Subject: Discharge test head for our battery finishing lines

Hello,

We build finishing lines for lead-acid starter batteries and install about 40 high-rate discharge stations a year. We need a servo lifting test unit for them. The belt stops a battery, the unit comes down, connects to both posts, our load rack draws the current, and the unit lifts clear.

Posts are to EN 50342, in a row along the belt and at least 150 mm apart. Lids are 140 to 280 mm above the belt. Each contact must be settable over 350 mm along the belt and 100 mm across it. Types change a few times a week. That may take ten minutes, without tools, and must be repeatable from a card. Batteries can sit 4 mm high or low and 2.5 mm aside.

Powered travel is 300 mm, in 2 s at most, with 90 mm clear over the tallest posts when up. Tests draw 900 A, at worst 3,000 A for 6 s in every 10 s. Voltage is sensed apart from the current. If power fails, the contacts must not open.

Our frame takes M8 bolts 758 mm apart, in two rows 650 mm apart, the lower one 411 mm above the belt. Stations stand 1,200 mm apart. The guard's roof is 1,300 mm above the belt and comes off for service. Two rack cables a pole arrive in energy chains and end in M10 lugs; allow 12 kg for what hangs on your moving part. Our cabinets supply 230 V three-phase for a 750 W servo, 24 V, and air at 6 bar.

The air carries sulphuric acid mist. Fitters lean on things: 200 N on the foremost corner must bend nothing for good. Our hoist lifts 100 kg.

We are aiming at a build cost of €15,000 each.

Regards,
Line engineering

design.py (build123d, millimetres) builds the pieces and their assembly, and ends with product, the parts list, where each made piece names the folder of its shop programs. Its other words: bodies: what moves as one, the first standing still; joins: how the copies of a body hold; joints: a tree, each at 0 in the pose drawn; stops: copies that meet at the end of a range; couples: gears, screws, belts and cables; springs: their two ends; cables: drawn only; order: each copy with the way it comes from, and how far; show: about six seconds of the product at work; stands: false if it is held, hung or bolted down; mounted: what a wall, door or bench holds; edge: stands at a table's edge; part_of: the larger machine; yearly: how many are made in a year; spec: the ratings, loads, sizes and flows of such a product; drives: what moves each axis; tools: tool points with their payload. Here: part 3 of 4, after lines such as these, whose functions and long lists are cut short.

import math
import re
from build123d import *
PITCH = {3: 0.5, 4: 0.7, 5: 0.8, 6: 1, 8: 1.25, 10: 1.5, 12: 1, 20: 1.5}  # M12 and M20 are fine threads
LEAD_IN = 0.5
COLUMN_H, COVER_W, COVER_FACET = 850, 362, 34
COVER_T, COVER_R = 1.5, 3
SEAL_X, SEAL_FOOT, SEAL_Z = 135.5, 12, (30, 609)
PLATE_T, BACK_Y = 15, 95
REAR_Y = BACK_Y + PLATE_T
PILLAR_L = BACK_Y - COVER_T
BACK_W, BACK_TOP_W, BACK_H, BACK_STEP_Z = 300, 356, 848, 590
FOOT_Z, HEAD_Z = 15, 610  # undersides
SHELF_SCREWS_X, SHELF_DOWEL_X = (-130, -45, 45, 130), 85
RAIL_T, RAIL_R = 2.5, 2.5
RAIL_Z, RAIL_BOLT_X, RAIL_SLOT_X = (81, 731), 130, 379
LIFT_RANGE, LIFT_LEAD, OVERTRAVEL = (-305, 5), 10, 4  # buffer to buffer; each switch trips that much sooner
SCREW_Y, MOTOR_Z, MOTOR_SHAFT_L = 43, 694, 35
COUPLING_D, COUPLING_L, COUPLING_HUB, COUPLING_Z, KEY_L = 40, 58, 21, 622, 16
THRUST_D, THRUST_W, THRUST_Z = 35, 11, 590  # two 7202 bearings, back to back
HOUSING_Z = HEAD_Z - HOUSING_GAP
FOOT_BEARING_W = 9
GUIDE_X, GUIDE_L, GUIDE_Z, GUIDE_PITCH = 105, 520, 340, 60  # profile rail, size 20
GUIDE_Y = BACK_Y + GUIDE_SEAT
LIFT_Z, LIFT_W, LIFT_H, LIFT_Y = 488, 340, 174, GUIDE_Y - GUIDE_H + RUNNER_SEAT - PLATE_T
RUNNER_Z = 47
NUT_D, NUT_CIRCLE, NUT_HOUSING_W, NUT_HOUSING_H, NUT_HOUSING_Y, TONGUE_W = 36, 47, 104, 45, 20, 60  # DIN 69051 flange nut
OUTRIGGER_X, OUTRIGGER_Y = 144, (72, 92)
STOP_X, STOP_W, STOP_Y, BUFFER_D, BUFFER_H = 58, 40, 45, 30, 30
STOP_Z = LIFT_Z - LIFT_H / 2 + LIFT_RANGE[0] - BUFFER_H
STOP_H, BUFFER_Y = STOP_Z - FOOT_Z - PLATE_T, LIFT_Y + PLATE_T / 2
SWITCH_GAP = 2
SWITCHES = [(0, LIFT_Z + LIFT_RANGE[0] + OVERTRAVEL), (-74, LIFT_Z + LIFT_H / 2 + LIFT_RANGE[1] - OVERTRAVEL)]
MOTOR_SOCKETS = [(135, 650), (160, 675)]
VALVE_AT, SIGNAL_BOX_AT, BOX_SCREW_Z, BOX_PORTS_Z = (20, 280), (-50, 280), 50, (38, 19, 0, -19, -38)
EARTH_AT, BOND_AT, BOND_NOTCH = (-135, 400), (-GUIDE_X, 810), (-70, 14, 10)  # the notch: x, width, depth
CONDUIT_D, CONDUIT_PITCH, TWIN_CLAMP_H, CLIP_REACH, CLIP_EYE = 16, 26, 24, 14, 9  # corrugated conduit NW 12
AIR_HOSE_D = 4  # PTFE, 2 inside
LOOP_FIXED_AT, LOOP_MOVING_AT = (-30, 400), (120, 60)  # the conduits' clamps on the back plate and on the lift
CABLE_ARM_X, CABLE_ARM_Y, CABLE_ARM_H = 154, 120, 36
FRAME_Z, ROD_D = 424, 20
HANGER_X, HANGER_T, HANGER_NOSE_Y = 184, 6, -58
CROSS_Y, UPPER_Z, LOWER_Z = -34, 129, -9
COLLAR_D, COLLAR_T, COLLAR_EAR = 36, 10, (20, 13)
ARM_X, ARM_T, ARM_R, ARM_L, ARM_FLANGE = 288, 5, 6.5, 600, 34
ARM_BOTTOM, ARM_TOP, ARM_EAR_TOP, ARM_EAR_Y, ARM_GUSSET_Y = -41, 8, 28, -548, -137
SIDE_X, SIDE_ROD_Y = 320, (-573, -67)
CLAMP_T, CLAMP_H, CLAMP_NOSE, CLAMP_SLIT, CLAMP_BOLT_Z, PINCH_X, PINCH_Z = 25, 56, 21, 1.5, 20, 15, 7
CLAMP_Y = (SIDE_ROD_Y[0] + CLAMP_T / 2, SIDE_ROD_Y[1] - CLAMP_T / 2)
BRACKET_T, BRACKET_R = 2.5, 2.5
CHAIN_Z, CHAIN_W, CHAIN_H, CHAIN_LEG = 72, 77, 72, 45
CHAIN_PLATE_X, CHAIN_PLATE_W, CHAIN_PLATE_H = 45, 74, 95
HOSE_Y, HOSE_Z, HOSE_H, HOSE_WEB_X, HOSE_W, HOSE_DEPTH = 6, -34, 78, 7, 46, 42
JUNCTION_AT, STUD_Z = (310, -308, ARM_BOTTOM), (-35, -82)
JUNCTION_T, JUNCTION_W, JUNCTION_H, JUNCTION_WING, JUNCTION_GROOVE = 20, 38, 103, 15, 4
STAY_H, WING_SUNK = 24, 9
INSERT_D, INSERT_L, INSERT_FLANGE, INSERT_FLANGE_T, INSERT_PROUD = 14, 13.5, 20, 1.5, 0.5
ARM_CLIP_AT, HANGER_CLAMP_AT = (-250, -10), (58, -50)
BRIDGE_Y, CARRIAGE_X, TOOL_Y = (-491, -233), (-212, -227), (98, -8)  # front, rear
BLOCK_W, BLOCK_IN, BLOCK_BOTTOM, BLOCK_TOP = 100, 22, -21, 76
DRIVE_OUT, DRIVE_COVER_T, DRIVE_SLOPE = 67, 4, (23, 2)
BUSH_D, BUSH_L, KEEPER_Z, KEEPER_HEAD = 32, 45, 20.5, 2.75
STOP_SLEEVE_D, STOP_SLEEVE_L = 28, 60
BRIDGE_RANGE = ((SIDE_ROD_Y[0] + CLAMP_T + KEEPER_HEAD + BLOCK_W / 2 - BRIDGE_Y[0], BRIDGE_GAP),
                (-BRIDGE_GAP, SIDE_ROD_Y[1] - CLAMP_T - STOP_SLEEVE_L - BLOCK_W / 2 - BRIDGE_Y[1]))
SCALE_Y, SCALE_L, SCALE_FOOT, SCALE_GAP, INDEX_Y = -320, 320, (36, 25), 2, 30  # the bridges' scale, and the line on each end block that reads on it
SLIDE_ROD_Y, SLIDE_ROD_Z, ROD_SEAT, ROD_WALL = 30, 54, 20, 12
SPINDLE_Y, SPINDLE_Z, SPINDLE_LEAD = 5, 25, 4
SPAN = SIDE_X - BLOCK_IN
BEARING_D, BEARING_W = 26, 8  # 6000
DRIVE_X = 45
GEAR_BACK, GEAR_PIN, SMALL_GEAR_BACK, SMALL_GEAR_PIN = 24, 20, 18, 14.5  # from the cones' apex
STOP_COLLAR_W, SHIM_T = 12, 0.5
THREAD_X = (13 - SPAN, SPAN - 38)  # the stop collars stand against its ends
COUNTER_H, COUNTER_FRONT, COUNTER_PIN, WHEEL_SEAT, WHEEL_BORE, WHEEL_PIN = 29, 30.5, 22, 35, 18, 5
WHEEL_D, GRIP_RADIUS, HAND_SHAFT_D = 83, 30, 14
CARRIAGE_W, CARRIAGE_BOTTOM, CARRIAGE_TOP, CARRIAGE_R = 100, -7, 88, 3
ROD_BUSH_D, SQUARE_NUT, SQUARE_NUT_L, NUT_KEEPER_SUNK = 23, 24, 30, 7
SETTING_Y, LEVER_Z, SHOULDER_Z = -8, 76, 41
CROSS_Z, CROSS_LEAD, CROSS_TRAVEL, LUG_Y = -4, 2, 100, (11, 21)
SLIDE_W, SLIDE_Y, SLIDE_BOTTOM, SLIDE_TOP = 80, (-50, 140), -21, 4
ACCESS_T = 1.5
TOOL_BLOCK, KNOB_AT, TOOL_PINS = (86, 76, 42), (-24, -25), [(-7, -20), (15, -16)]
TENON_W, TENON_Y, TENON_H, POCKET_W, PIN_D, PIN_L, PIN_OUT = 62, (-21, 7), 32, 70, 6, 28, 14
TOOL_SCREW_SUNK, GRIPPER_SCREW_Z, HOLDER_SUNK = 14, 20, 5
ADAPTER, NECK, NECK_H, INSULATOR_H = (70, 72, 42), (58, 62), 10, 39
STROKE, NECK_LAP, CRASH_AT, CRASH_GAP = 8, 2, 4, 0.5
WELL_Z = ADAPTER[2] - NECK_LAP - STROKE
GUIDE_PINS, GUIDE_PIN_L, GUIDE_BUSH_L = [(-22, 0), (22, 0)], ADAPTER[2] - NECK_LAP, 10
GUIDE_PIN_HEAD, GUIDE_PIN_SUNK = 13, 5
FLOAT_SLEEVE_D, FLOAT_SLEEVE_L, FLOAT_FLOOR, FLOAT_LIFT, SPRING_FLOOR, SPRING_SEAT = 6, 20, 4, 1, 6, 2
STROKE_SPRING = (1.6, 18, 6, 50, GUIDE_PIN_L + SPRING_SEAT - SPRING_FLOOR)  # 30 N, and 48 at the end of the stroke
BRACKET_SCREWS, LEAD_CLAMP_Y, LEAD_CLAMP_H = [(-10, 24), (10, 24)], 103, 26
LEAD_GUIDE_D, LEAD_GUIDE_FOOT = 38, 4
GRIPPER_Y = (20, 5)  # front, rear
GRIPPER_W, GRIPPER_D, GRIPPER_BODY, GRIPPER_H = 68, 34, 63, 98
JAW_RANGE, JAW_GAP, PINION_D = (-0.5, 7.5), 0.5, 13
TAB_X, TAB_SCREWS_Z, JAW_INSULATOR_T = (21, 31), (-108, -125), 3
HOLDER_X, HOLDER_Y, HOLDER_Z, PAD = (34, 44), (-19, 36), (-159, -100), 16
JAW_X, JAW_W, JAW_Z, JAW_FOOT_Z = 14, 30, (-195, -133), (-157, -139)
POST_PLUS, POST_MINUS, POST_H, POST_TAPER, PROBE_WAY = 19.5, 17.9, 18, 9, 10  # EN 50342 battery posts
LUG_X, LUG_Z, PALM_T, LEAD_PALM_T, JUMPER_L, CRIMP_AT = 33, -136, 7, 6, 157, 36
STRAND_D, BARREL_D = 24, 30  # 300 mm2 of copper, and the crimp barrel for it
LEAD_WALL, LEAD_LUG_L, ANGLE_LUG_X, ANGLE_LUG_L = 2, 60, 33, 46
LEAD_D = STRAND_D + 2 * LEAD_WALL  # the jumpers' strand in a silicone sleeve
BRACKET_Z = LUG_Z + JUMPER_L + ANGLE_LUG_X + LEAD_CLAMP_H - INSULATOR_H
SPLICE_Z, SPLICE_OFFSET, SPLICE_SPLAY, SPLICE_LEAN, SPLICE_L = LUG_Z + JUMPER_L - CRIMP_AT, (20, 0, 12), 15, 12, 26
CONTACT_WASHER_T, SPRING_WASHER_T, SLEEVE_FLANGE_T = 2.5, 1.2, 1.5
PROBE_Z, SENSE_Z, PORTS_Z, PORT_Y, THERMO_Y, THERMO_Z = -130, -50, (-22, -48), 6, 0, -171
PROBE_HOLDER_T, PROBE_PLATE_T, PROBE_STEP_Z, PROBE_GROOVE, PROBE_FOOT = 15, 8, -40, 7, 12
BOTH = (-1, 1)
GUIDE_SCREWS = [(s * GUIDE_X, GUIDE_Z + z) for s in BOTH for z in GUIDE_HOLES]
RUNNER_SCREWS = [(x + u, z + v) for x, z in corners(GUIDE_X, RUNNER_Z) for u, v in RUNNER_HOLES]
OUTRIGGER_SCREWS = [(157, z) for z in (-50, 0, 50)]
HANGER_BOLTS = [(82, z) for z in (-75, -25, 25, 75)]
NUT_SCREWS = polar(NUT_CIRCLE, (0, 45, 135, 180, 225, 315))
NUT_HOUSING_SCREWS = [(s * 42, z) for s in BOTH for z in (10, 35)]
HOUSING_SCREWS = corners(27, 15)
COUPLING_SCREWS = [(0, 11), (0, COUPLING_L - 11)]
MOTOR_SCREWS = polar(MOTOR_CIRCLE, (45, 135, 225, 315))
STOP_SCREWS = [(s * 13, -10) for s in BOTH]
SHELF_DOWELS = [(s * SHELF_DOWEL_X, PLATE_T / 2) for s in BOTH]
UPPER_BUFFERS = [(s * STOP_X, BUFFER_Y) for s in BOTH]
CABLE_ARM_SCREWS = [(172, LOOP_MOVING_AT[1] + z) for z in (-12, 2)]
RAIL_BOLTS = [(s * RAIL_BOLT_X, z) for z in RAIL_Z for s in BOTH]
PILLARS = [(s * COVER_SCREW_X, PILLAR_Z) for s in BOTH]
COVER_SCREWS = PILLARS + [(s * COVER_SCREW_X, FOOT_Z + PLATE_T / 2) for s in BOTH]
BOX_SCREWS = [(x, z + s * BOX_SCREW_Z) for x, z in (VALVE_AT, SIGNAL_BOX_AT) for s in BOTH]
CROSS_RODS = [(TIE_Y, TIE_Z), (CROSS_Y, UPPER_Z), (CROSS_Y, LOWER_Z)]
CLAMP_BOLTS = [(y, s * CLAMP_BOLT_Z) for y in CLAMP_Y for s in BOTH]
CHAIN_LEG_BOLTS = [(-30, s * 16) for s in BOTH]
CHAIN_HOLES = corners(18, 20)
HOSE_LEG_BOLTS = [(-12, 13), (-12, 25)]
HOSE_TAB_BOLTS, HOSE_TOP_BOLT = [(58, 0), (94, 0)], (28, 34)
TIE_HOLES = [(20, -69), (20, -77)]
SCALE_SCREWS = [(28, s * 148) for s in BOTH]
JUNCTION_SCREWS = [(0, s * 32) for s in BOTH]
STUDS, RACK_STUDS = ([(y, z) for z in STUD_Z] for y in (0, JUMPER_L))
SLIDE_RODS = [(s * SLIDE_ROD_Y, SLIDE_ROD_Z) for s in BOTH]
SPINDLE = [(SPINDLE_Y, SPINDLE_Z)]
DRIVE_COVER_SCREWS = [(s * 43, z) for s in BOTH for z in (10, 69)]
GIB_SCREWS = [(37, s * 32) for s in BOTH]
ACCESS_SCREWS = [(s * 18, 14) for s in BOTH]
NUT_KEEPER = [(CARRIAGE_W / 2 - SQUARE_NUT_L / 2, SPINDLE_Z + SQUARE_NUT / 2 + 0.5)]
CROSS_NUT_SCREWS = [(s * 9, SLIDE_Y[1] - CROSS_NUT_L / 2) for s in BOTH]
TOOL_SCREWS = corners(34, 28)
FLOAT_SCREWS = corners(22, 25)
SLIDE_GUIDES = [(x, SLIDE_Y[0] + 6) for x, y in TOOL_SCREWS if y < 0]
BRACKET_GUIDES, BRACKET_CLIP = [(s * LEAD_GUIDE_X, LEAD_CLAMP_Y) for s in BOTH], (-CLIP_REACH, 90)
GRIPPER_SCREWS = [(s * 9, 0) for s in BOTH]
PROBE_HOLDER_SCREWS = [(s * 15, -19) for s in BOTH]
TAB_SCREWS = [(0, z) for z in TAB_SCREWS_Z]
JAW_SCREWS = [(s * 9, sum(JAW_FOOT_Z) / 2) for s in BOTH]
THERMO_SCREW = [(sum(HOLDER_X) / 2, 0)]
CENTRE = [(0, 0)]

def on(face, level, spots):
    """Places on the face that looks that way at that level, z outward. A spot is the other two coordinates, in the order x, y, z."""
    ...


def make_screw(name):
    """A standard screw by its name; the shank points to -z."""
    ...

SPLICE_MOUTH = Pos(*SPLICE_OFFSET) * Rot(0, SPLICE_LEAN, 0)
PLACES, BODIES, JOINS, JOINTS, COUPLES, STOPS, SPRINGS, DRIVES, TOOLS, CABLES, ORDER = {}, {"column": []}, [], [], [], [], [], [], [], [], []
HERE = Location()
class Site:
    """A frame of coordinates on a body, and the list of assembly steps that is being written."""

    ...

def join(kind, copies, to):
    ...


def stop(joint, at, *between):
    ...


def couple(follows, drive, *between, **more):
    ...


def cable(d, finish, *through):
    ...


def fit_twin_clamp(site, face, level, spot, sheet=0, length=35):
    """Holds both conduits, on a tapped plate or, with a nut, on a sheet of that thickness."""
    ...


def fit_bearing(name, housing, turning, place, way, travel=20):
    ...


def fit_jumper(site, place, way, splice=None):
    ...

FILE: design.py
def fit_column(column):
    lift = column.joint("lift", "slide", (0, SCREW_Y, LIFT_Z), "+Z", range=LIFT_RANGE).moved(Pos(0, 0, LIFT_Z))
    screw = column.joint("ball screw", "hinge", (0, SCREW_Y, THRUST_Z), "+Z")
    back = column.put("Back plate", Pos(0, BACK_Y, 0))

    def fasten_shelf(at):
        join("press", column.put("Shelf dowel", on("-Y", REAR_Y, [(x, at + z) for x, z in SHELF_DOWELS]), "+Y"), back)
        column.screws("Cap screw M8x30", "+Y", REAR_Y, [(x, at + PLATE_T / 2) for x in SHELF_SCREWS_X])

    column.put("Guide rail", [Pos(s * GUIDE_X, GUIDE_Y, GUIDE_Z) for s in BOTH], "-Y")
    column.screws("Cap screw M5x20", "-Y", GUIDE_Y - 9, GUIDE_SCREWS)
    for z in BOTH:
        lift.put("Guide block", [Pos(s * GUIDE_X, GUIDE_Y, z * RUNNER_Z) for s in BOTH], "+Z", 210)
    column.put("Foot plate", Pos(0, 0, FOOT_Z), "-Y")
    fasten_shelf(FOOT_Z)
    join("glue", column.put("Slot seal", [Pos(s * SEAL_X, BACK_Y, 0) for s in BOTH], "-Y"), back)

    _, inner = fit_bearing("Foot bearing", column, screw, Pos(0, SCREW_Y, FOOT_Z + PLATE_T - FOOT_BEARING_W), "+Z")
    spindle = screw.put("Ball screw", Pos(0, SCREW_Y, 0), "+Z", 20)
    nut = lift.put("Ball nut", Pos(0, SCREW_Y, 0))
    join("press", inner, spindle)
    lift.put("Nut housing", Pos(0, SCREW_Y, 0), "+Z", 170)
    plate = lift.put("Lift plate", Pos(0, LIFT_Y, 0), "+Z", 250)
    lift.screws("Cap screw M5x12", "-Y", LIFT_Y + 5, RUNNER_SCREWS)
    for side in (lift, lift.moved(Rot(0, 180, 0))):
        side.put("Outrigger", HERE, "+X")
        side.screws("Cap screw M8x30", "-Y", LIFT_Y, OUTRIGGER_SCREWS)
    for s, hand in zip(BOTH, ("left", "right")):
        site = column.moved(Pos(s * STOP_X, 0, STOP_Z))
        bench = site.aside(f"{hand} stop", "+Z", 60)
        bench.put("Stop block")
        stop("lift", LIFT_RANGE[0], plate, bench.put("Buffer", Pos(0, BUFFER_Y, 0), "+Z"))
        site.screws("Cap screw M6x60", "-Y", STOP_Y, STOP_SCREWS)
    column.put("Bearing housing", Pos(0, SCREW_Y, HOUSING_Z), "+Z", 80)
    for k in range(2):
        fit_bearing("Thrust bearing", column, screw, Pos(0, SCREW_Y, THRUST_Z + k * THRUST_W), "+Z", 70)
    screw.put("Locknut", Pos(0, SCREW_Y, THRUST_Z + 2 * THRUST_W), "+Z", 50)

    bench = column.aside("head", "+Z", 80)
    bench.put("Head plate", Pos(0, 0, HEAD_Z))
    for buffer in bench.put("Buffer", on("-Z", HEAD_Z, UPPER_BUFFERS), "-Z"):
        stop("lift", LIFT_RANGE[1], plate, buffer)
    fasten_shelf(HEAD_Z)
    column.screws("Cap screw M6x20", "+Z", HEAD_Z + PLATE_T - 7, [(x, SCREW_Y + y) for x, y in HOUSING_SCREWS])
    lift.screws("Cap screw M8x40", "-Y", NUT_HOUSING_Y + 9, NUT_HOUSING_SCREWS)
    lift.screws("Cap screw M6x20", "-Z", -10, [(x, SCREW_Y + y) for x, y in NUT_SCREWS])  # at the top of the stroke, once the screw runs in both its bearings
    screw.put("Screw key", Pos(0, SCREW_Y, COUPLING_Z + 2), "+X", 10)
    screw.put("Coupling", Pos(0, SCREW_Y, COUPLING_Z), "+Z")
    column.put("Motor mount", Pos(0, SCREW_Y, HEAD_Z + PLATE_T), "+Z", 70)
    bench = column.aside("motor", "+Z", 50).moved(Pos(0, SCREW_Y, MOTOR_Z) * Rot(180, 0, 0))
    rotor = bench.moved(body=screw.body)
    motor = [bench.put("Servo motor"), rotor.put("Servo shaft")]
    rotor.put("Motor key", Pos(0, 0, MOTOR_SHAFT_L - KEY_L - 2), "+X", 10)
    column.screws("Cap screw M6x90", "+Z", MOTOR_Z + 10, [(x, SCREW_Y + y) for x, y in MOTOR_SCREWS])
    for (_, z), key_top in zip(COUPLING_SCREWS, (7.5, 12)):
        screw.screws("Set screw M5x8", "+X", key_top + 8, [(SCREW_Y, COUPLING_Z + z)])
    couple(screw, lift, spindle, nut, ratio=-360 / LIFT_LEAD, unit=True)
    # 2.4 N m rated and 7.2 peak, through a lead of 10 at 90 %; 250 mm/s is 1500 rpm. The brake holds 2.4 N m, or 1500 N.
    # Going down, the head's weight drives and the amplifier's torque window keeps 300 N at most on the jaws: 110 MPa in the cross rods, against their dead load.
    # A crash switch stops the lift at 15 m/s2, within 3.1 of the 3.5 mm that are then left of the clamp's stroke.
    DRIVES.append({"joint": "lift", "by": motor, "rated": 1350, "peak": 4000, "speed": 250, "brake": True})

    column.put("Power socket", on("+Y", REAR_Y, MOTOR_SOCKETS[:1]), "+Y")
    column.put("Encoder socket", on("+Y", REAR_Y, MOTOR_SOCKETS[1:]), "+Y")
    column.put("Limit switch", on("-Y", LIFT_Y + PLATE_T + SWITCH_GAP, SWITCHES), "+Y", 60)  # set and changed from behind; the lift plate passes their faces
    column.put("Thin nut M12", on("+Y", REAR_Y, SWITCHES), "+Y")
    column.screws("Hex bolt M6x12", "+Y", REAR_Y, [EARTH_AT], washer=1.6)  # earth stud
    column.put("Twin valve", Pos(VALVE_AT[0], REAR_Y, VALVE_AT[1]), "+Y")
    column.put("Signal box", Pos(SIGNAL_BOX_AT[0], REAR_Y, SIGNAL_BOX_AT[1]), "+Y")
    column.screws("Cap screw M5x30", "+Y", REAR_Y + 20, BOX_SCREWS)
    join("press", column.put("Dowel", on("+Y", REAR_Y - 12, [(0, z) for z in RAIL_Z]), "+Y"), back)
    column.put("Mounting rail", [Pos(0, REAR_Y, z) for z in RAIL_Z], "+Y")
    column.screws("Hex bolt M10x16", "+Y", REAR_Y + RAIL_T, RAIL_BOLTS)
    column.screws("Mounting bolt M8x16", "-Y", REAR_Y, [(-RAIL_SLOT_X, z) for z in RAIL_Z])  # the right ends are bolted to the line in the same way
    column.put("Cover pillar", on("+Y", BACK_Y - PILLAR_L / 2, PILLARS), "-Y")
    column.screws("Cap screw M6x25", "+Y", REAR_Y, PILLARS)
    fit_twin_clamp(column, "+Y", REAR_Y, LOOP_FIXED_AT)
    bench = lift.aside("cable arm", "+Y", 50)
    bench.put("Cable arm")
    fit_twin_clamp(bench, "+Y", CABLE_ARM_Y + BRACKET_T, LOOP_MOVING_AT, BRACKET_T)
    lift.screws("Cap screw M5x12", "+Y", OUTRIGGER_Y[1] + BRACKET_T, CABLE_ARM_SCREWS)
    for s, face in zip(BOTH, ("-X", "+X")):
        lift.put("Hanger", Pos(s * (HANGER_X + HANGER_T / 2), 0, 0), face)
        lift.screws("Hex bolt M8x20", face, s * (HANGER_X + HANGER_T), HANGER_BOLTS)
    fit_twin_clamp(lift, "+X", HANGER_X + HANGER_T, HANGER_CLAMP_AT, length=30)
    return lift


def fit_cover(column):
    """It goes on last and lifts off upward, so motor and rails are reached with the frame in place. Its earth lead hangs out at the back, and is screwed on from outside."""
    bench = column.aside("cover", "+Z", COLUMN_H + 10)
    cover = bench.put("Cover")
    join("weld", bench.put("Cover lid", Pos(0, 0, COLUMN_H - COVER_T), "+Z"), cover)  # TIG, ground flush
    join("weld", bench.put("Weld stud", on("+Y", COVER_T, [BOND_AT]), "+Y"), cover)
    bench.put("Ring terminal", on("+Y", COVER_T + 0.8, [BOND_AT]), "+Y")
    bench.put("Stop nut M5", on("+Y", COVER_T + 1.8, [BOND_AT]), "+Y")
    column.screws("Hex bolt M6x12", "-Y", 0, COVER_SCREWS, washer=1.6)
    column.put("Ring terminal", on("+Y", REAR_Y, [BOND_AT]), "+Y")
    column.screws("Cap screw M5x12", "+Y", REAR_Y + 1, [BOND_AT])


def fit_frame(frame):
    """The frame is built on the bench, hooked onto the hangers and held there by its collars."""
    bench, outside = frame.aside("frame", "+Z", 40), ARM_X + ARM_T
    collar_x = HANGER_X + HANGER_T + COLLAR_T / 2
    bench.put("Right arm", Pos(ARM_X, 0, 0))
    bench.put("Cross rod", on("+X", 0, CROSS_RODS), "-X")
    bench.screws("Hex bolt M10x25", "+X", outside, CROSS_RODS, washer=2)
    for s in (1, -1):
        bench.put("Rod collar", [Pos(s * collar_x, CROSS_Y, z) for z in (UPPER_Z, LOWER_Z)], "-X", 500)
    bench.put("Left arm", Pos(-ARM_X, 0, 0), "-X")
    bench.screws("Hex bolt M10x25", "-X", -outside, CROSS_RODS, washer=2)
    scale = bench.moved(Pos(-SIDE_X - BLOCK_IN, SCALE_Y, ARM_BOTTOM + ARM_T))
    scale.put("Bridge scale", HERE, "+Z")
    scale.screws("Button screw M4x8", "+Z", BRACKET_T, SCALE_SCREWS)
    bench.put("Rod clamp", [Pos(-SIDE_X, y, 0) * Rot(0, 0, 180) for y in CLAMP_Y], "-X")
    bench.screws("Hex bolt M8x20", "+X", -ARM_X, CLAMP_BOLTS)
    bench.put("Rod clamp", [Pos(SIDE_X, y, 0) for y in CLAMP_Y], "+X")
    bench.put("Tie plate", Pos(ARM_X, CLAMP_Y[1], 0), "-X")
    bench.screws("Hex bolt M8x20", "-X", ARM_X, CLAMP_BOLTS[:2])
    bench.screws("Hex bolt M8x20", "-X", ARM_X - BRACKET_T, CLAMP_BOLTS[2:])
    fit_twin_clamp(bench.moved(Pos(0, CLAMP_Y[1], 0)), "-X", ARM_X - BRACKET_T, TIE_HOLES[0], BRACKET_T)
    bench.put("Cable clip", on("-X", ARM_X, [ARM_CLIP_AT])[0] * Rot(0, 0, 90), "-X")
    bench.screws("Button screw M4x8", "-X", ARM_X - 2, [ARM_CLIP_AT])
    for turn in (0, 180):
        side = bench.moved(Pos(0, 0, CHAIN_Z) * Rot(0, turn, 0) * Pos(outside, 0, 0))
        side.put("Chain bracket", HERE, "+X")
        side.screws("Hex bolt M5x8", "+X", BRACKET_T, CHAIN_LEG_BOLTS)
        plate = side.moved(Pos(CHAIN_PLATE_X, 0, 0) * Rot(0, turn, 0))
        plate.put("Chain plate", Pos(0, BRACKET_T, 0), "+Y")
        lower = [p for p in CHAIN_HOLES if p[1] < 0]
        plate.screws("Hex bolt M6x16", "-Y", 0, lower)
        plate.put("Stop nut M6", on("+Y", BRACKET_T + ARM_T, lower), "+Y")
    side = bench.moved(Pos(outside, 0, HOSE_Z))
    side.put("Hose bracket", HERE, "+X")
    side.screws("Cap screw M5x8", "+X", BRACKET_T, HOSE_LEG_BOLTS)
    side.screws("Hex bolt M6x12", "-Y", HOSE_Y, HOSE_TAB_BOLTS)
    side.put("Stop nut M6", on("+Y", HOSE_Y + BRACKET_T, HOSE_TAB_BOLTS), "+Y")
    side.screws("Cap screw M5x12", "+Z", HOSE_H / 2, [HOSE_TOP_BOLT])
    side.put("Stop nut M5", on("-Z", HOSE_H / 2 - BRACKET_T, [HOSE_TOP_BOLT]), "-Z")
    ears = [(CROSS_Y + COLLAR_EAR[0], z + COLLAR_EAR[1]) for z in (UPPER_Z, LOWER_Z)]
    for s, face, inward in zip(BOTH, ("-X", "+X"), ("+X", "-X")):
        frame.screws("Hex bolt M6x25", face, s * (collar_x + COLLAR_T / 2), ears)
        frame.put("Stop nut M6", on(inward, s * HANGER_X, ears), inward, 15)
    for z in (UPPER_Z, LOWER_Z):
        bench.screws("Set screw M5x8", "+Z", z + COLLAR_D / 2, [(s * collar_x, CROSS_Y) for s in BOTH])


def fit_poles(frame):
    """Plus ends outside the right arm and minus outside the left one. Each lead has its own terminal, where one of the load rack's cables is bolted on."""
    plus, minus = frame.moved(Pos(*JUNCTION_AT)), frame.moved(Pos(-JUNCTION_AT[0], *JUNCTION_AT[1:]) * Rot(0, 0, 180))
    face = JUNCTION_T / 2 + INSERT_PROUD
    for site, piece, studs in ((plus, "Junction block", STUDS + RACK_STUDS), (minus, "Terminal block", STUDS)):
        site.put(piece, HERE, "-Z")
        site.screws("Cap screw M5x12", "-Z", WING_SUNK - JUNCTION_WING, JUNCTION_SCREWS, washer=1)
        site.put("Terminal insert", on("-X", face - INSERT_FLANGE_T, studs), "+X")  # it stands proud, so that the bolt clamps only metal

    def bolt(site, level, studs, length):
        site.put("Contact washer", on("+X", level, studs), "+X")
        site.screws(f"Hex bolt M10x{length}", "+X", level + CONTACT_WASHER_T, studs)

    for place in on("+X", face, STUDS):
        fit_jumper(plus, place, "+X")
    bolt(plus, face + PALM_T, RACK_STUDS, 25)
    mouths = []
    for site, level, length in ((plus, face + PALM_T, 30), (minus, face, 25)):
        lugs = [place * Rot(0, 0, 180) for place in on("+X", level, STUDS)]
        site.put("Lead lug", lugs, "+X")
        bolt(site, level + LEAD_PALM_T, STUDS, length)
        mouths.append([site.moved(lug).via(LEAD_LUG_L, 0, BARREL_D / 2, "-X") for lug in lugs])
    return mouths


def fit_handwheel(fixed, turning, x, y, z, on_shaft):
    fixed.put("Counter base", Pos(x, y, z), "+Z", 60)
    fixed.put("Counter", Pos(x, y, z))
    fixed.put("Counter window", Pos(x, y, z))
    turning.put("Counter sleeve", Pos(x, y, z))
    turning.screws("Set screw M3x4", "+Y", y + HAND_SHAFT_D / 2 + 4, [(x, z + WHEEL_SEAT - 3)])
    turning.put("Handwheel", Pos(x, y, z + WHEEL_SEAT), "+Z")
    join("press", turning.put("Wheel pin", on("+X", x, [(y, z + WHEEL_SEAT + WHEEL_PIN)]), "+X"), on_shaft)


def fit_carriage(carriage, name, clear):
    """The carriage, and the cross slide that its handwheel sets."""
    half, turns = CARRIAGE_W / 2, 360 * CROSS_TRAVEL / CROSS_LEAD
    number = len(PLACES.get("Carriage", [])) + 1
    # A lever is loosened by a quarter turn; turned further it screws out
    lock = carriage.joint(f"{name} cross lock", "screw", (0, -half, LEVER_Z), "-Y", pitch=PITCH[5], range=(0, 90), holds_by=[f"Carriage lever-{number}", f"Setting shaft-{number}"])
    wheel = carriage.joint(f"{name} cross wheel", "hinge", (0, SETTING_Y, CARRIAGE_TOP), "+Z", range=(0, turns), after={lock.body: 90} | clear)
    spindle = carriage.joint(f"{name} cross spindle", "hinge", (0, LUG_Y[0], CROSS_Z), "+Y")
    slide = carriage.joint(f"{name} cross slide", "slide", (0, 0, CROSS_Z), "+Y", range=(-CROSS_TRAVEL, 0))
    body = carriage.put("Carriage")
    for face, inward, x in (("+X", "-X", half), ("-X", "+X", -half)):
        join("press", carriage.put("Rod bush", on(inward, x, SLIDE_RODS), face), body)
    for face, inward, y in (("-Y", "+Y", LUG_Y[0]), ("+Y", "-Y", LUG_Y[1])):
        join("press", carriage.put("Gear bush", on(inward, y, [(0, CROSS_Z)]), face, 10), body)
    for face, inward, z in (("+Z", "-Z", SHOULDER_Z), ("-Z", "+Z", CROSS_Z + SMALL_GEAR_BACK + 1.2)):
        join("press", carriage.put("Gear bush", on(inward, z, [(0, SETTING_Y)]), face, 60), body)
    join("press", carriage.put("Upper shaft bush", on("-Z", CARRIAGE_TOP, [(0, SETTING_Y)]), "+Z"), body)
    apex = Pos(0, SETTING_Y, CROSS_Z)
    upright = wheel.put("Setting shaft", Pos(0, SETTING_Y, 0), "+Z", 90)
    driver = wheel.put("Small mitre gear", apex * Rot(0, 0, 90), "-Z", 30)
    join("press", wheel.put("Small gear pin", on("-Y", SETTING_Y, [(0, CROSS_Z + SMALL_GEAR_PIN)]), "-Y", 55), upright)
    follower = spindle.put("Small mitre gear", apex * Rot(-90, 0, 90), "-Z", 30)
    lead_screw, nut = spindle.put("Cross spindle", on("+Y", 0, [(0, CROSS_Z)])[0], "+Y", 60), slide.put("Cross nut")
    join("press", spindle.put("Small gear pin", on("-Z", CROSS_Z, [(0, SETTING_Y + SMALL_GEAR_PIN)]), "-Z"), lead_screw)
    end = spindle.put("Large washer M5", on("+Y", SLIDE_Y[1], [(0, CROSS_Z)]), "+Y")
    spindle.put("Bumper", on("+Y", SLIDE_Y[1] + 1.2, [(0, CROSS_Z)]), "+Y")  # it meets the other carriage first, if the bridges are pushed together with the clamps in line
    for side in (carriage, carriage.moved(Rot(0, 0, 180))):
        side.put("Gib", Pos(0, 0, CARRIAGE_BOTTOM), "-Z")
        side.screws("Countersunk screw M5x16", "-Z", CARRIAGE_BOTTOM, GIB_SCREWS)
    slide.put("Cross slide", HERE, "-Y", 200)
    slide.screws("Countersunk screw M4x16", "-Z", SLIDE_BOTTOM, CROSS_NUT_SCREWS)
    carriage.put("Access plate", Pos(0, -half, 0), "-Y")
    carriage.screws("Button screw M4x8", "-Y", -half - ACCESS_T, ACCESS_SCREWS)
    fit_handwheel(carriage, wheel, 0, SETTING_Y, CARRIAGE_TOP, upright)
    lock.put("Carriage lever", on("-Y", SETTING_Y - HAND_SHAFT_D / 2, [(0, LEVER_Z)]), "-Y")
    couple(spindle, wheel, follower, driver, ratio=-1)
    couple(slide, spindle, nut, lead_screw, ratio=CROSS_LEAD / 360, unit=True)  # left-hand thread
    stop(wheel.body, 0, nut, end[0])
    stop(wheel.body, turns, nut, f"Gear bush-{4 * number - 2}")
    return slide


def fit_bridge(frame, k, name):
    """Two rods and a spindle between a drive block and an end block; it slides on the side rods when its lever is loose."""
    number = k + 1
    travel = [end - s * CARRIAGE_W / 2 - CARRIAGE_X[k] for s, end in zip(BOTH, THREAD_X)]
    collar_x = {s: end + s * STOP_COLLAR_W / 2 for s, end in zip(BOTH, THREAD_X)}
    turns = [-360 * x / SPINDLE_LEAD for x in reversed(travel)]
    x, lead_screw = SIDE_X + DRIVE_X, f"Spindle-{number}"
    clear = {"front wheel": -360 * 200 / SPINDLE_LEAD}  # in line, the carriages meet on the bumper after 61; set 130 apart, as on any battery with its posts in a row, they pass
    bridge = frame.moved(Pos(0, BRIDGE_Y[k], 0)).joint(f"{name} bridge", "slide", (SIDE_X, 0, 0), "+Y", range=BRIDGE_RANGE[k], after={f"{name} bridge lock": 90} | clear,
                                                      holds_by=[f"Bridge lever-{number}", "Side rod-1"]).aside(f"{name} bridge", "+Z", 150)
    lock = bridge.joint(f"{name} bridge lock", "screw", (-SIDE_X - BLOCK_IN, 0, 0), "-X", pitch=PITCH[6], range=(0, 90), holds_by=[f"Bridge lever-{number}", "Side rod-1"])
    wheel = bridge.joint(f"{name} wheel", "hinge", (SIDE_X + DRIVE_X, SPINDLE_Y, BLOCK_TOP), "+Z", range=turns)
    spindle = bridge.joint(f"{name} spindle", "hinge", (SPAN, SPINDLE_Y, SPINDLE_Z), "+X")
    carriage = bridge.joint(f"{name} carriage", "slide", (CARRIAGE_X[k], 0, SLIDE_ROD_Z), "+X", range=travel,
                            holds_by=[f"Spindle nut-{number}", lead_screw]).moved(Pos(CARRIAGE_X[k], 0, 0))  # nothing clamps it: the thread, at 5 degrees of lead, locks itself

    def collar(s):
        copy = spindle.put("Spindle collar", on("+X", collar_x[s], SPINDLE)[0], "-X")
        stop(wheel.body, turns[s < 0], copy, f"Carriage-{number}" if s < 0 else f"Spindle nut-{number}")

    drive = bridge.put("Drive block", Pos(SIDE_X, 0, 0))
    for face, inward, level in (("-X", "+X", SPAN), ("+X", "-X", x - GEAR_BACK)):  # held between the spindle's shoulder and its gear
        mouth = on(inward, level, SPINDLE)[0]
        bridge.put("Retaining ring", mouth * Pos(0, 0, BEARING_W), face, 60)
        fit_bearing("Bearing", bridge, spindle, mouth, face, 60)
    collar(1)
    spindle.put("Spindle", on("+X", 0, SPINDLE), "-X", 110)
    nut = carriage.put("Spindle nut", on("+X", CARRIAGE_W / 2, SPINDLE)[0])
    apex = Pos(x, SPINDLE_Y, SPINDLE_Z)
    follower = spindle.put("Mitre gear", apex * Rot(0, -90, 90), "+X", 60)
    join("press", spindle.put("Gear pin", on("+Y", SPINDLE_Y, [(x - GEAR_PIN, SPINDLE_Z)]), "+Y", 60), lead_screw)
    driver = wheel.put("Mitre gear", apex, "+X")
    wheel.put("Spacer", apex * Pos(0, 0, GEAR_BACK), "+Z")
    for z in (BLOCK_TOP - 2 * BEARING_W, BLOCK_TOP - BEARING_W):
        outer, inner = fit_bearing("Bearing", bridge, wheel, Pos(x, SPINDLE_Y, z), "+Z")
        join("press", outer, drive)
        join("press", inner, f"Drive shaft-{number}")
    upright = wheel.put("Drive shaft", Pos(x, SPINDLE_Y, 0), "+Z", 50)
    join("press", wheel.put("Gear pin", on("+X", x, [(SPINDLE_Y, SPINDLE_Z + GEAR_PIN)]), "+X"), upright)
    bridge.put("Shim", on("-X", SPAN + ROD_SEAT, SLIDE_RODS), "-X")  # chosen so that the blocks match the side rods' spacing
    bridge.put("Slide rod", on("+X", 0, SLIDE_RODS), "-X")
    bridge.screws("Cap screw M8x30", "+X", SPAN + ROD_SEAT + ROD_WALL, SLIDE_RODS)
    bridge.put("Drive cover", Pos(SIDE_X + DRIVE_OUT, 0, 0), "+X")
    bridge.screws("Countersunk screw M4x10", "+X", SIDE_X + DRIVE_OUT + DRIVE_COVER_T, DRIVE_COVER_SCREWS)
    fit_handwheel(bridge, wheel, x, SPINDLE_Y, BLOCK_TOP, upright)

    slide = fit_carriage(carriage.aside(f"{name} carriage", "-X", 180), name, clear if k else {})
    carriage.screws("Cap screw M6x60", "+Y", CARRIAGE_W / 2 - NUT_KEEPER_SUNK, NUT_KEEPER)
    collar(-1)
    spindle.screws("Set screw M6x5", "+Z", SPINDLE_Z + 11, [(collar_x[s], SPINDLE_Y) for s in BOTH])
    _, inner = fit_bearing("Bearing", bridge, spindle, on("-X", -SPAN, SPINDLE)[0], "-X")
    join("press", inner, lead_screw)
    bench = bridge.aside(f"{name} end block", "-X", 40)
    end = bench.put("End block", Pos(-SIDE_X, 0, 0))
    bench.put("Shim", on("+X", -SPAN - ROD_SEAT, SLIDE_RODS), "+X")
    bridge.screws("Cap screw M8x30", "-X", -SPAN - ROD_SEAT - ROD_WALL, SLIDE_RODS)
    keepers = []
    for face, inward, y in (("-Y", "+Y", -BLOCK_W / 2), ("+Y", "-Y", BLOCK_W / 2)):
        for s, housing in zip(BOTH, (end, drive)):
            join("press", bridge.put("Side bush", on(inward, y, [(s * SIDE_X, 0)]), face, 50), housing)
        keepers.append(bridge.screws("Flange screw M5x8", face, y, [(s * SIDE_X, KEEPER_Z) for s in BOTH])[0])
    lock.put("Bridge lever", on("-X", -SIDE_X - ROD_D / 2, CENTRE)[0] * Rot(0, 0, 180), "-X")
    couple(spindle, wheel, follower, driver, ratio=1)
    couple(carriage, spindle, nut, lead_screw, ratio=-SPINDLE_LEAD / 360, unit=True)
    return Site(slide.frame, slide.body, frame.steps), keepers


def fit_side_rods(frame, front_keepers, rear_keepers):
    """Bridges and sleeves lie on packing on the arms' flanges until the rods are through."""
    rods = [(s * SIDE_X, 0) for s in BOTH]
    sleeve_y = SIDE_ROD_Y[1] - CLAMP_T - STOP_SLEEVE_L / 2
    frame.put("Stop sleeve", on("-Y", sleeve_y, rods), "+Z")
    frame.put("Side rod", on("+Y", sum(SIDE_ROD_Y) / 2, rods), "-Y", 540)
    frame.screws("Cap screw M5x20", "+Z", PINCH_Z, [(s * (SIDE_X + PINCH_X), y) for s in BOTH for y in CLAMP_Y])
    frame.screws("Set screw M4x5", "+Z", ROD_D / 2 + 5, [(x, sleeve_y) for x, _ in rods])
    stop("front bridge", BRIDGE_RANGE[0][0], front_keepers[0], "Rod clamp-1")
    stop("front bridge", BRIDGE_RANGE[0][1], front_keepers[1], rear_keepers[0])
    stop("rear bridge", BRIDGE_RANGE[1][0], rear_keepers[0], front_keepers[1])
    stop("rear bridge", BRIDGE_RANGE[1][1], "Side bush-7", "Stop sleeve-1")


def fit_adapter(site, head):
    """Adapter, springs and head go onto the insulating block as one; z from the adapter's underside."""
    site.put("Float sleeve", on("+Z", 0, FLOAT_SCREWS), "+Z")
    bench = site.aside(f"{site.body} unit", "+Z", 40)
    head, fixed = Site(head.frame, head.body, bench.steps), bench.moved(body=head.body)
    adapter = bench.put("Adapter")
    for face, inward, z in (("-Z", "+Z", LEAD_IN), ("+Z", "-Z", WELL_Z - LEAD_IN)):
        join("press", bench.put("Guide bush", on(inward, z, GUIDE_PINS), face), adapter)
    bench.put("Float spring", on("+Z", FLOAT_FLOOR, FLOAT_SCREWS), "+Z")
    bench.put("Large washer M4", on("+Z", FLOAT_SLEEVE_L, FLOAT_SCREWS), "+Z")
    spring = bench.put("Stroke spring", Pos(0, 0, SPRING_FLOOR), "+Z")
    neck = head.put("Clamp head", HERE, "+Z")
    join("press", head.put("Tool pin", on("-Y", TENON_Y[0] + PIN_L - PIN_OUT, TOOL_PINS), "-Y"), neck)
    pins = fixed.put("Guide pin", on("+Z", 0, GUIDE_PINS), "-Z", 55)
    site.put("Cap screw M4x30", on("+Z", FLOAT_SLEEVE_L + 1, FLOAT_SCREWS), "+Z", 100)
    SPRINGS.append({"copy": spring, "from": [bench.body, bench.point(0, 0, SPRING_FLOOR)], "to": [head.body, bench.point(0, 0, SPRING_FLOOR + STROKE_SPRING[-1])]})
    stop(site.body, 0, adapter, pins[0])
    stop(site.body, STROKE, adapter, neck)


def fit_slide_guides(adapter, slide):
    """The front clamp's leads lie in loose guides under the cross slide, and its conduit is held behind the adapter. Gives the sites of guides and clip, y along the way out."""
    guides, clip = on("-Z", SLIDE_BOTTOM, SLIDE_GUIDES[::-1]), on("+Y", ADAPTER[1] / 2, BRACKET_SCREWS[1:])[0] * Rot(0, 0, 180)
    adapter.put("Cable clip", clip, "+Y")
    adapter.screws("Button screw M4x8", "+Y", ADAPTER[1] / 2 + 2, BRACKET_SCREWS[1:])
    slide.put("Lead guide", guides, "-Z")
    slide.screws("Button screw M5x16", "-Z", SLIDE_BOTTOM - LEAD_GUIDE_FOOT, SLIDE_GUIDES)
    return [slide.moved(place) for place in guides], adapter.moved(clip)

def fit_lead_bracket(adapter):
    """The same for the rear clamp, where the clip and two loose guides sit on a bracket."""
    guides, top = on("-Z", BRACKET_Z, BRACKET_GUIDES[::-1]), BRACKET_Z + BRACKET_T
    bench, clip = adapter.aside("lead bracket", "+Z", 100), Pos(*BRACKET_CLIP, top)
    bench.put("Lead bracket")
    bench.put("Cable clip", clip, "+Z")
    bench.screws("Cap screw M4x12", "+Z", top + 2, [BRACKET_CLIP])
    bench.put("Stop nut M4", on("-Z", BRACKET_Z, [BRACKET_CLIP]), "-Z")
    bench.put("Lead guide", guides, "-Z")
    bench.screws("Button screw M5x16", "-Z", BRACKET_Z - LEAD_GUIDE_FOOT, BRACKET_GUIDES)
    bench.put("Stop nut M5", on("+Z", top, BRACKET_GUIDES), "+Z")
    adapter.screws("Cap screw M4x12", "+Y", ADAPTER[1] / 2 + BRACKET_T, BRACKET_SCREWS)
    return [adapter.moved(place * Rot(0, 0, 180)) for place in guides], adapter.moved(clip)


def fit_clamp(slide, k, name, jaw_piece):
    """A gripper with insulated copper jaws. Its lugs face away from the other clamp. It connects to batteries from 5 lower to 5 higher than set."""
    tool = slide.moved(Pos(0, TOOL_Y[k], SLIDE_BOTTOM))
    head, under = tool.moved(Rot(0, 0, 180 * k)), -TOOL_BLOCK[2] - NECK_H - ADAPTER[2]
    head.put("Tool block", HERE, "-Z")
    head.screws("Cap screw M6x40", "-Z", TOOL_SCREW_SUNK - TOOL_BLOCK[2], TOOL_SCREWS)
    sprung = tool.joint(f"{name} stroke", "slide", (0, 0, under), "+Z", range=(0, STROKE))
    bench, top = sprung.aside(f"{name} clamp", "-Z", TENON_H + 3, first=((0, -BOTH[k], 0), PIN_OUT + 0.5)), under - INSULATOR_H
    head.put("Knob", on("-Y", -TOOL_BLOCK[1] / 2, [KNOB_AT]), "-Y")

    adapter = bench.moved(Pos(0, 0, under))
    clamp = bench.moved(Pos(0, GRIPPER_Y[k], top))
    right = clamp.joint(f"{name} clamp", "slide", (0, 0, -GRIPPER_H), "+X", range=JAW_RANGE)
    left = clamp.joint(f"{name} left jaw", "slide", (0, 0, -GRIPPER_H), "-X", range=JAW_RANGE)
    pinion = clamp.joint(f"{name} pinion", "hinge", (0, 0, -GRIPPER_BODY), "+Z")
    gripper, guide, wheel = clamp.put("Gripper"), clamp.put("Gripper guide"), pinion.put("Gripper pinion")
    fingers = right.put("Gripper finger"), left.put("Gripper finger", Rot(0, 0, 180))
    join("clamp", clamp.put("Gripper switch", Pos(1.5 - GRIPPER_W / 2, -6, -55), "+Z", 60), gripper)
    bench.put("Insulating block", Pos(0, 0, top), "+Z")
    clamp.screws("Cap screw M5x30", "+Z", GRIPPER_SCREW_Z, GRIPPER_SCREWS)
    fit_adapter(adapter, head)
    adapter.put("Crash switch", on("+X", GUIDE_PINS[0][0] - GUIDE_PIN_HEAD / 2 - CRASH_GAP, [(0, -CRASH_AT)]), "-X")  # it sees a guide pin's head until the clamp is pushed up
    adapter.put("Thin nut M5", on("-X", -ADAPTER[0] / 2, [(0, -CRASH_AT)]), "-X")
    clamp.put("Air fitting", on("+X", GRIPPER_W / 2, [(PORT_Y, z) for z in PORTS_Z]), "+X")
    face = -GRIPPER_D / 2 - PROBE_HOLDER_T
    clamp.put("Probe holder", HERE, "-Y")
    clamp.screws("Cap screw M5x16", "-Y", -GRIPPER_D / 2 - PROBE_PLATE_T, PROBE_HOLDER_SCREWS)
    clamp.put("Probe", Pos(0, 0, PROBE_Z), "-Z")
    socket = clamp.put("Sense socket", on("-Y", face, [(0, SENSE_Z)])[0], "-Y")
    mouths = []
    for side, s in ((right, 1), (left.moved(Rot(0, 0, 180)), -1)):
        lugs = s * BOTH[k]
        side.put("Jaw insulator", Pos(TAB_X[1], 0, 0), "+X")
        side.put("Right holder" if lugs > 0 else "Left holder", HERE if lugs > 0 else Rot(0, 0, 180), "+X")
        side.put("Insulating sleeve", on("-X", HOLDER_X[1] - HOLDER_SUNK, TAB_SCREWS), "+X")
        side.put("Spring washer", on("+X", HOLDER_X[1] - HOLDER_SUNK + SLEEVE_FLANGE_T, TAB_SCREWS), "+X")
        side.screws("Cap screw M5x20", "+X", HOLDER_X[1] - HOLDER_SUNK + SLEEVE_FLANGE_T + SPRING_WASHER_T, TAB_SCREWS)
        jaw = side.put(jaw_piece, HERE, "-Z", 70)
        side.screws("Cap screw M5x16", "+X", HOLDER_X[1] - HOLDER_SUNK, JAW_SCREWS)
        foot = Plane((LUG_X, lugs * HOLDER_Y[1], LUG_Z), (0, 0, 1), (0, lugs, 0)).location
        splice = Pos(LUG_X, lugs * (HOLDER_Y[1] + 15), SPLICE_Z) * Rot(0, 0, lugs * (90 - SPLICE_SPLAY))
        fit_jumper(side, foot, "+X", None if k else splice)
        way, palm = "+Y" if lugs > 0 else "-Y", HOLDER_Y[1] + PALM_T
        side.put("Contact washer", on(way, lugs * palm, [(LUG_X, LUG_Z)]), way, 10)
        side.screws("Cap screw M10x20", way, lugs * (palm + CONTACT_WASHER_T), [(LUG_X, LUG_Z)])
        if k:
            lug, eye = foot * Pos(JUMPER_L, 0, PALM_T), [(LUG_X, LUG_Z + JUMPER_L)]
            side.put("Nut M10", on("-Y" if lugs > 0 else "+Y", lugs * HOLDER_Y[1], eye), (1, 0, 0))
            side.put("Angle lug", lug, way)
            side.put("Contact washer", on(way, lugs * (palm + LEAD_PALM_T), eye), way, 10)
            side.screws("Hex bolt M10x25", way, lugs * (palm + LEAD_PALM_T + CONTACT_WASHER_T), eye)
            mouths.append(side.moved(lug).via(ANGLE_LUG_X, 0, ANGLE_LUG_L, "+Z"))
        else:
            mouths.append(side.moved(splice * SPLICE_MOUTH).via(0, 0, SPLICE_L, "+Z"))
    holds = fit_lead_bracket(adapter) if k else fit_slide_guides(adapter, slide)
    right.put("Temperature probe", HERE, "+X")
    right.screws("Button screw M4x8", "-Z", HOLDER_Z[0] - 2, THERMO_SCREW)
    plug = clamp.put("Angled plug" if k else "Sense plug", on("-Y", face - 10, [(0, SENSE_Z)]), "-Y")
    join("press", plug, socket)  # sprung contacts hold it, and it pulls out by hand
    couple(pinion, right, wheel, fingers[0], ratio=math.degrees(2 / PINION_D), unit=True)
    couple(left, pinion, fingers[1], wheel, ratio=math.radians(PINION_D / 2), unit=True)
    for at in JAW_RANGE:
        stop(right.body, at, fingers[0], guide)
    DRIVES.append({"joint": right.body, "by": [gripper, fingers[0]], "rated": 220, "peak": 220, "speed": 50})  # a jaw, at 6 bar
    TOOLS.append({"on": jaw, "at": clamp.point(0, 0, JAW_Z[0] + POST_H / 2), "payload_kg": 4})  # its two leads; the battery stays on the conveyor
    return clamp, right, mouths, *holds


def lay_column_cables(column, valve, box):
    for (x, z), d, finish, outlet, height in zip(MOTOR_SOCKETS, (8, 6), ("orange plastic", "green plastic"), (54, 50), (100, 141)):
        y, top = SCREW_Y + 10, MOTOR_Z + height
        cable(d, finish, column.via(outlet, y, top, "+X"), column.via(x, y, top + outlet - x, "-Z"), column.via(x, y, z + BACK_Y - y, "-Z"), column.via(x, BACK_Y, z, "+Y"))
    bond, notch = column.moved(Pos(BOND_AT[0], 0, BOND_AT[1])), column.moved(Pos(BOND_NOTCH[0], 0, BACK_H - BOND_NOTCH[2] / 2))
    cable(3.5, "green plastic", bond.via(16, COVER_T + 3.8, 0, "+X"), bond.via(38, 30, 0, "+Y"), *(notch.via(0, y, 0, "+Y") for y in (BACK_Y, REAR_Y)),
          bond.via(35, REAR_Y + 18, 16, "-Z"), bond.via(18, REAR_Y + 3, 0, (-1, -0.2, 0)))
    left, right = (box.moved(Pos(12 * s, 42, BOX_PORTS_Z[-1])) for s in BOTH)
    for (x, z), s in zip(SWITCHES, (1, -1)):  # both switches share a twin plug
        tail = column.moved(Pos(x, LIFT_Y + PLATE_T + SWITCH_GAP + 65, z))
        cable(3.5, "black rubber", tail.via(0, 0, 0, "+Y"), tail.via(-18, 32, 12 * s, (-1, 0.3, s)), left.via(16 * s, 20, -16 * s, (-s, 0, s)), left.via(0, 0, 0, "-Y"))
    cable(4, "black rubber", valve.via(-12, 10, -68, (0, 1, -1)), valve.via(-20, 42, -70, (-0.5, 1, 0.4)), right.via(16, 22, -12, (-1, 0, 0.8)), right.via(0, 0, 0, "-Y"))


def through(site, x, z, length):
    """Both ends of a clamp's bore, which lies along y."""
    return [site.via(x, s * length / 2, z, "+Y") for s in BOTH]


def lay_conduit(column, frame, k, clip):
    """A corrugated conduit for one clamp's hoses and signal leads. It has slack for the setting ranges before the right arm, and rolls with the lift in a standing loop behind the column."""
    s, bore, lift = -BOTH[k], TWIN_CLAMP_H / 2, frame.moved(Pos(0, 0, LIFT_Z - FRAME_Z))
    aside = s * CONDUIT_PITCH / 2
    way = through(clip, CLIP_REACH, CLIP_EYE, 10)
    if k:
        way += [clip.via(100, 95, -15, (1, 0, -0.2)), frame.via(165, -165, -100, (1, 0, 0.1))]
    else:
        way += [clip.via(-37, 56, 15, "-X"), frame.via(150, -385, -50, "+X"), *through(frame.moved(Pos(ARM_X, *ARM_CLIP_AT)), -CLIP_EYE, -CLIP_REACH, 10)]
    way += through(frame.moved(Pos(ARM_X - BRACKET_T, CLAMP_Y[1] + TIE_HOLES[0][0], TIE_HOLES[0][1])), -bore, aside, 16)
    way += [frame.via(238, -1, aside - 27, (-0.85, 0, 1)), *through(lift.moved(Pos(HANGER_X + HANGER_T, *HANGER_CLAMP_AT)), bore, aside, 16),
            lift.via(203, 94, aside - 45, (-0.1, 1, 0.35)), lift.via(168 + aside / 2, 137, aside / 2 - 12, (-1, 0.3, 0.8))]
    moving = lift.moved(Pos(LOOP_MOVING_AT[0], CABLE_ARM_Y + BRACKET_T, LOOP_MOVING_AT[1]) * Rot(90, 0, 0))
    fixed = column.moved(on("+Y", REAR_Y, [LOOP_FIXED_AT])[0])
    radius, spring = (LOOP_MOVING_AT[0] - LOOP_FIXED_AT[0]) / 2 + aside, LIFT_Z + LOOP_MOVING_AT[1] + 20
    arch = column.moved(Pos((LOOP_MOVING_AT[0] + LOOP_FIXED_AT[0]) / 2, CABLE_ARM_Y + BRACKET_T + bore, spring))
    return [*way, *through(moving, aside, -bore, 16), *(arch.moved(Rot(0, -a, 0)).via(radius, 0, 0, "+Z") for a in (0, 90, 180)), *through(fixed, -aside, bore, 24)]


def lay_lines(k, clamp, jaw, conduit, valve, box):
    """Within their conduit they are drawn on its axis."""
    port, face, head = 12 * BOTH[k], -GRIPPER_D / 2 - PROBE_HOLDER_T, clamp.moved(Pos(0, -GRIPPER_Y[k], INSULATOR_H))

    def beside(side, row):
        """Round that side of the adapter to the conduit's mouth."""
        out = ADAPTER[0] / 2 + 5 + 7 * row
        if k:
            return [head.via(side * out, 0, 18, (0, 0.8, 1)), head.via(side * out, 40, 39, (0, 1, 0.8))]
        return [head.via(side * (out + 3), 33 + 7 * row, -44 - 16 * row, (-side * 0.7, 1, 0.6 + 0.3 * row)), head.via(side * 18 - 2, 47 + 4 * row, -22 - 6 * row, (-side, 0.1, 1))]

    def line(d, finish, way, site, y, z):
        cable(d, finish, *way, *conduit, site.via(port, y + 32, z + 30, "-Z"), site.via(port, y, z, "-Y"))

    for row, z in enumerate(PORTS_Z):
        fitting = clamp.moved(Pos(GRIPPER_W / 2 + 16, PORT_Y - 36, z))
        turn = [fitting.via(7 * row, -22, 24, "+Z")] if k else [fitting.via(22, -22, 0, "+X"), fitting.via(44, 0, 0, "+Y")]
        line(AIR_HOSE_D, "#b9c8e6 plastic", [fitting.via(0, 14, 0, "-Y"), fitting.via(0, 0, 0, "-Y"), *turn, *beside(1, row)], valve, 54, 24 - 20 * row)
    cable(2, "black rubber", clamp.via(0, 0, PROBE_Z + PROBE_FOOT, "+Z"), clamp.via(0, -10, PROBE_Z + 21, "-Y"), clamp.via(0, -19.5, PROBE_Z + 30, "+Z"),
          clamp.via(0, -18.5, SENSE_Z - 7, "+Z"), clamp.via(0, face + 7, SENSE_Z, "-Y"))
    plug = clamp.moved(Pos(0, face, SENSE_Z))
    sense = ([plug.via(-9, -13.5, 0, "-X"), plug.via(-42, -5, 30, "+Z")] if k else
             [plug.via(0, -54, 5, "-Y"), plug.via(0, -108, 7, "-Y"), plug.via(11, -119, 10, "+X"), plug.via(22, -108, 12, "+Y"), plug.via(0, -50, 18, "+Y"), plug.via(0, -12, 20, "+Y"),
              plug.via(-13, 1, 20, "-X"), plug.via(-40, 22, 22, (0, 1, 0.3))])
    line(3, "black rubber", sense + beside(-1, 0), box, 42, BOX_PORTS_Z[1])
    line(3, "grey plastic", [clamp.via(1.5 - GRIPPER_W / 2, -6, -30, (-1, 0, 1)), *beside(-1, 0.5)], box, 42, BOX_PORTS_Z[2])
    line(2.5, "black rubber", [head.via(-47, 0, -CRASH_AT, "-X"), head.via(-57, 0, 10 * BOTH[k] - CRASH_AT, (0, 0, BOTH[k])), *beside(-1, 1)[k:]], box, 42, BOX_PORTS_Z[3])
    thermo = [jaw.via(JAW_X + 10, 36, THERMO_Z, "+Y"), clamp.via(0, 45, THERMO_Z + 25, "+Z")]
    if k:
        thermo += [clamp.via(0, 28, -70, "+Z"), clamp.via(-46, 10, -20, (0, -0.6, 1)), *beside(-1, 1.5)]
    line(2, "grey plastic", thermo, box, 42, BOX_PORTS_Z[0])


def lay_leads(frame, k, mouths, clamps, terminals):
    """A pole's two leads. Each hangs in a free loop from its clamp to its terminal, long enough for the setting ranges at bends of 3.5 diameters."""
    rear_loops = [[(52, 215, 100, (0.2, 0.25, 0.95)), (-334, 68, -299, (-0.85, -0.4, -0.25)), (-421, -13, -275, (-0.3, -0.75, 0.6))],
                  [(8, 193, 104, (0.6, 0.55, 0.55)), (-385, 74, -240, (-0.95, -0.3, 0.05)), (-466, -3, -194, (-0.15, -0.8, 0.6))]]
    for n, (mouth, clamp, terminal) in enumerate(zip(mouths, clamps, terminals[::-BOTH[k]])):
        eye = clamp.moved(Pos(0, 0, LEAD_CLAMP_H))
        if k:
            loop = [site.via(*point) for site, point in zip((eye, frame, frame), rear_loops[n])]
        else:
            loop = [eye.via(-2 * BOTH[n], 0, 3, (0.05 * BOTH[n], 1, -0.15)), eye.via(112 + 43 * n, 112 + 32 * n, 3 * n - 6, (1, 0.05, 0.04 + 0.03 * n)),
                    frame.via(265 + 15 * n, -610 - 20 * n, -60 - 28 * n, (1, 0.8, -0.1 - 0.2 * n))]
        cable(LEAD_D, "#a4a6ab plastic", mouth, *loop, terminal)


def lay_cables(column, frame, poles, clamps):
    valve, box = (column.moved(Pos(x, REAR_Y, z)) for x, z in (VALVE_AT, SIGNAL_BOX_AT))
    lay_column_cables(column, valve, box)
    for k, (clamp, jaw, mouths, lead_clamps, clip) in enumerate(clamps):
        conduit = lay_conduit(column, frame, k, clip)
        cable(CONDUIT_D, "#a9adb4 plastic", *conduit)
        lay_lines(k, clamp, jaw, conduit, valve, box)
        lay_leads(frame, k, mouths, lead_clamps, poles[k])


def fit_all():
    column = Site(HERE, "column", ORDER)
    frame = fit_column(column).moved(Pos(0, 0, FRAME_Z - LIFT_Z))
    fit_frame(frame)
    poles = fit_poles(frame)
    (front, front_keepers), (rear, rear_keepers) = fit_bridge(frame, 0, "front"), fit_bridge(frame, 1, "rear")
    fit_side_rods(frame, front_keepers, rear_keepers)
    lay_cables(column, frame, poles, [fit_clamp(front, 0, "front", "Plus jaw"), fit_clamp(rear, 1, "rear", "Minus jaw")])
    fit_cover(column)


def copies(name, piece=None):
    piece = piece or make_screw(name)
    return [place * piece for place in PLACES[name]]


fit_all()

# ================================================================ parts list
ALUMINIUM, STAINLESS, ACETAL, LAMINATE = "aluminium 6061-T6", "stainless steel 316", "acetal (POM)", "phenolic laminate"
ANODISED, BRUSHED, BLACK = "#bcc8d2 anodised", "stainless steel", "black plastic"
MADE = {
    (STAINLESS, BRUSHED): ["Cover", "Cover lid", "Mounting rail", "Hanger", "Rod collar", "Cross rod", "Side rod", "Slide rod", "Right arm", "Left arm",
                           "Chain bracket", "Chain plate", "Hose bracket", "Tie plate", "Bridge scale", "Access plate", "Cable arm", "Lead bracket"],
    ("stainless steel 303", BRUSHED): ["Drive shaft", "Setting shaft"],
    ("stainless steel 304", BRUSHED): ["Stroke spring", "Float spring"],
    (ALUMINIUM, ANODISED): ["Back plate", "Foot plate", "Head plate", "Bearing housing", "Motor mount", "Stop block", "Cover pillar", "Lift plate", "Nut housing", "Outrigger",
                            "Rod clamp", "Stop sleeve", "Drive block", "Drive cover", "End block", "Carriage", "Cross slide", "Adapter"],
    (ALUMINIUM, "#38393b anodised"): ["Tool block", "Clamp head"],
    (ACETAL, "#a9adb4 plastic"): ["Gib"],
    (LAMINATE, "#a9adb4 plastic"): ["Junction block", "Terminal block", "Probe holder"],
    (LAMINATE, "#b9b7ab plastic"): ["Insulating block", "Jaw insulator"],
    ("copper", "copper"): ["Right holder", "Left holder", "Plus jaw", "Minus jaw"],
}
STOCK = {"Cross rod": {"stock": "1.4404 +C700 to EN 10088-3, cold-drawn and ground, proof stress 350 MPa at least"}}
SCREW_STANDARDS = {"Cap screw": "ISO4762", "Hex bolt": "ISO4017", "Countersunk screw": "ISO10642", "Set screw": "ISO4026", "Button screw": "ISO7380"}


def threads(male, d, face, level, spots, depth, pitch=None):
    return [{"male": male, "d": d, "pitch": pitch or PITCH[d], "from": list(at.position), "to": list((at * Pos(0, 0, -depth)).position)} for at in on(face, level, spots)]


def bought(name, finish, grams, *thread_lists, **more):
    return {"bought": name, "finish": finish, "grams": grams, **more} | ({"threads": sum(thread_lists, [])} if thread_lists else {})


SERVO = "AC servo motor 750 W 230 V 3000 rpm 2.4 Nm, flange 80, with 24 V spring brake and multi-turn absolute encoder"
BALL_SCREW = "ball screw 20 x 10, chrome-plated, with flange nut, wipers and long-term lubricator, ends machined"
GUIDE = "linear guide size 20, chrome-plated rail 520 with two sealed blocks, greased for life"
THRUST = "angular contact ball bearing 7202 2RS"
FOOT_BEARING = "stainless ball bearing 6002 2RS"
LEAD_SCREW = "lead screw Tr16x4 stainless with square polymer nut, ends machined"
CROSS_SCREW = "lead screw Tr12x2 left-hand stainless with block nut, ends machined"
COUNTER = "mechanical position counter, hollow shaft 14"  # 4 a turn on the bridges and 2 on the carriages
GRIPPER = "pneumatic parallel gripper, double-acting cylinder with rack and pinion, 6 bar, 8 mm and 220 N a jaw, FKM seals for 130 C"
PIECES = {
    **{name: {"folder": name.lower().replace(" ", "_"), "material": material, "finish": finish} | STOCK.get(name, {}) for (material, finish), names in MADE.items() for name in names},
    **{name: {"bought": name.replace(kind, standard), "finish": BRUSHED} for name in PLACES for kind, standard in SCREW_STANDARDS.items() if name.startswith(kind)},
    "Mounting bolt M8x16": {"bought": "ISO4017 M8x16", "finish": BRUSHED, "hosted": True},
    "Flange screw M5x8": bought("flanged button screw M5x8 A4", BRUSHED, 2, threads(True, 5, "+Z", 0, CENTRE, 8)),
    "Washer M6": {"bought": "ISO7089 M6", "finish": BRUSHED},
    "Washer M10": {"bought": "ISO7089 M10", "finish": BRUSHED},
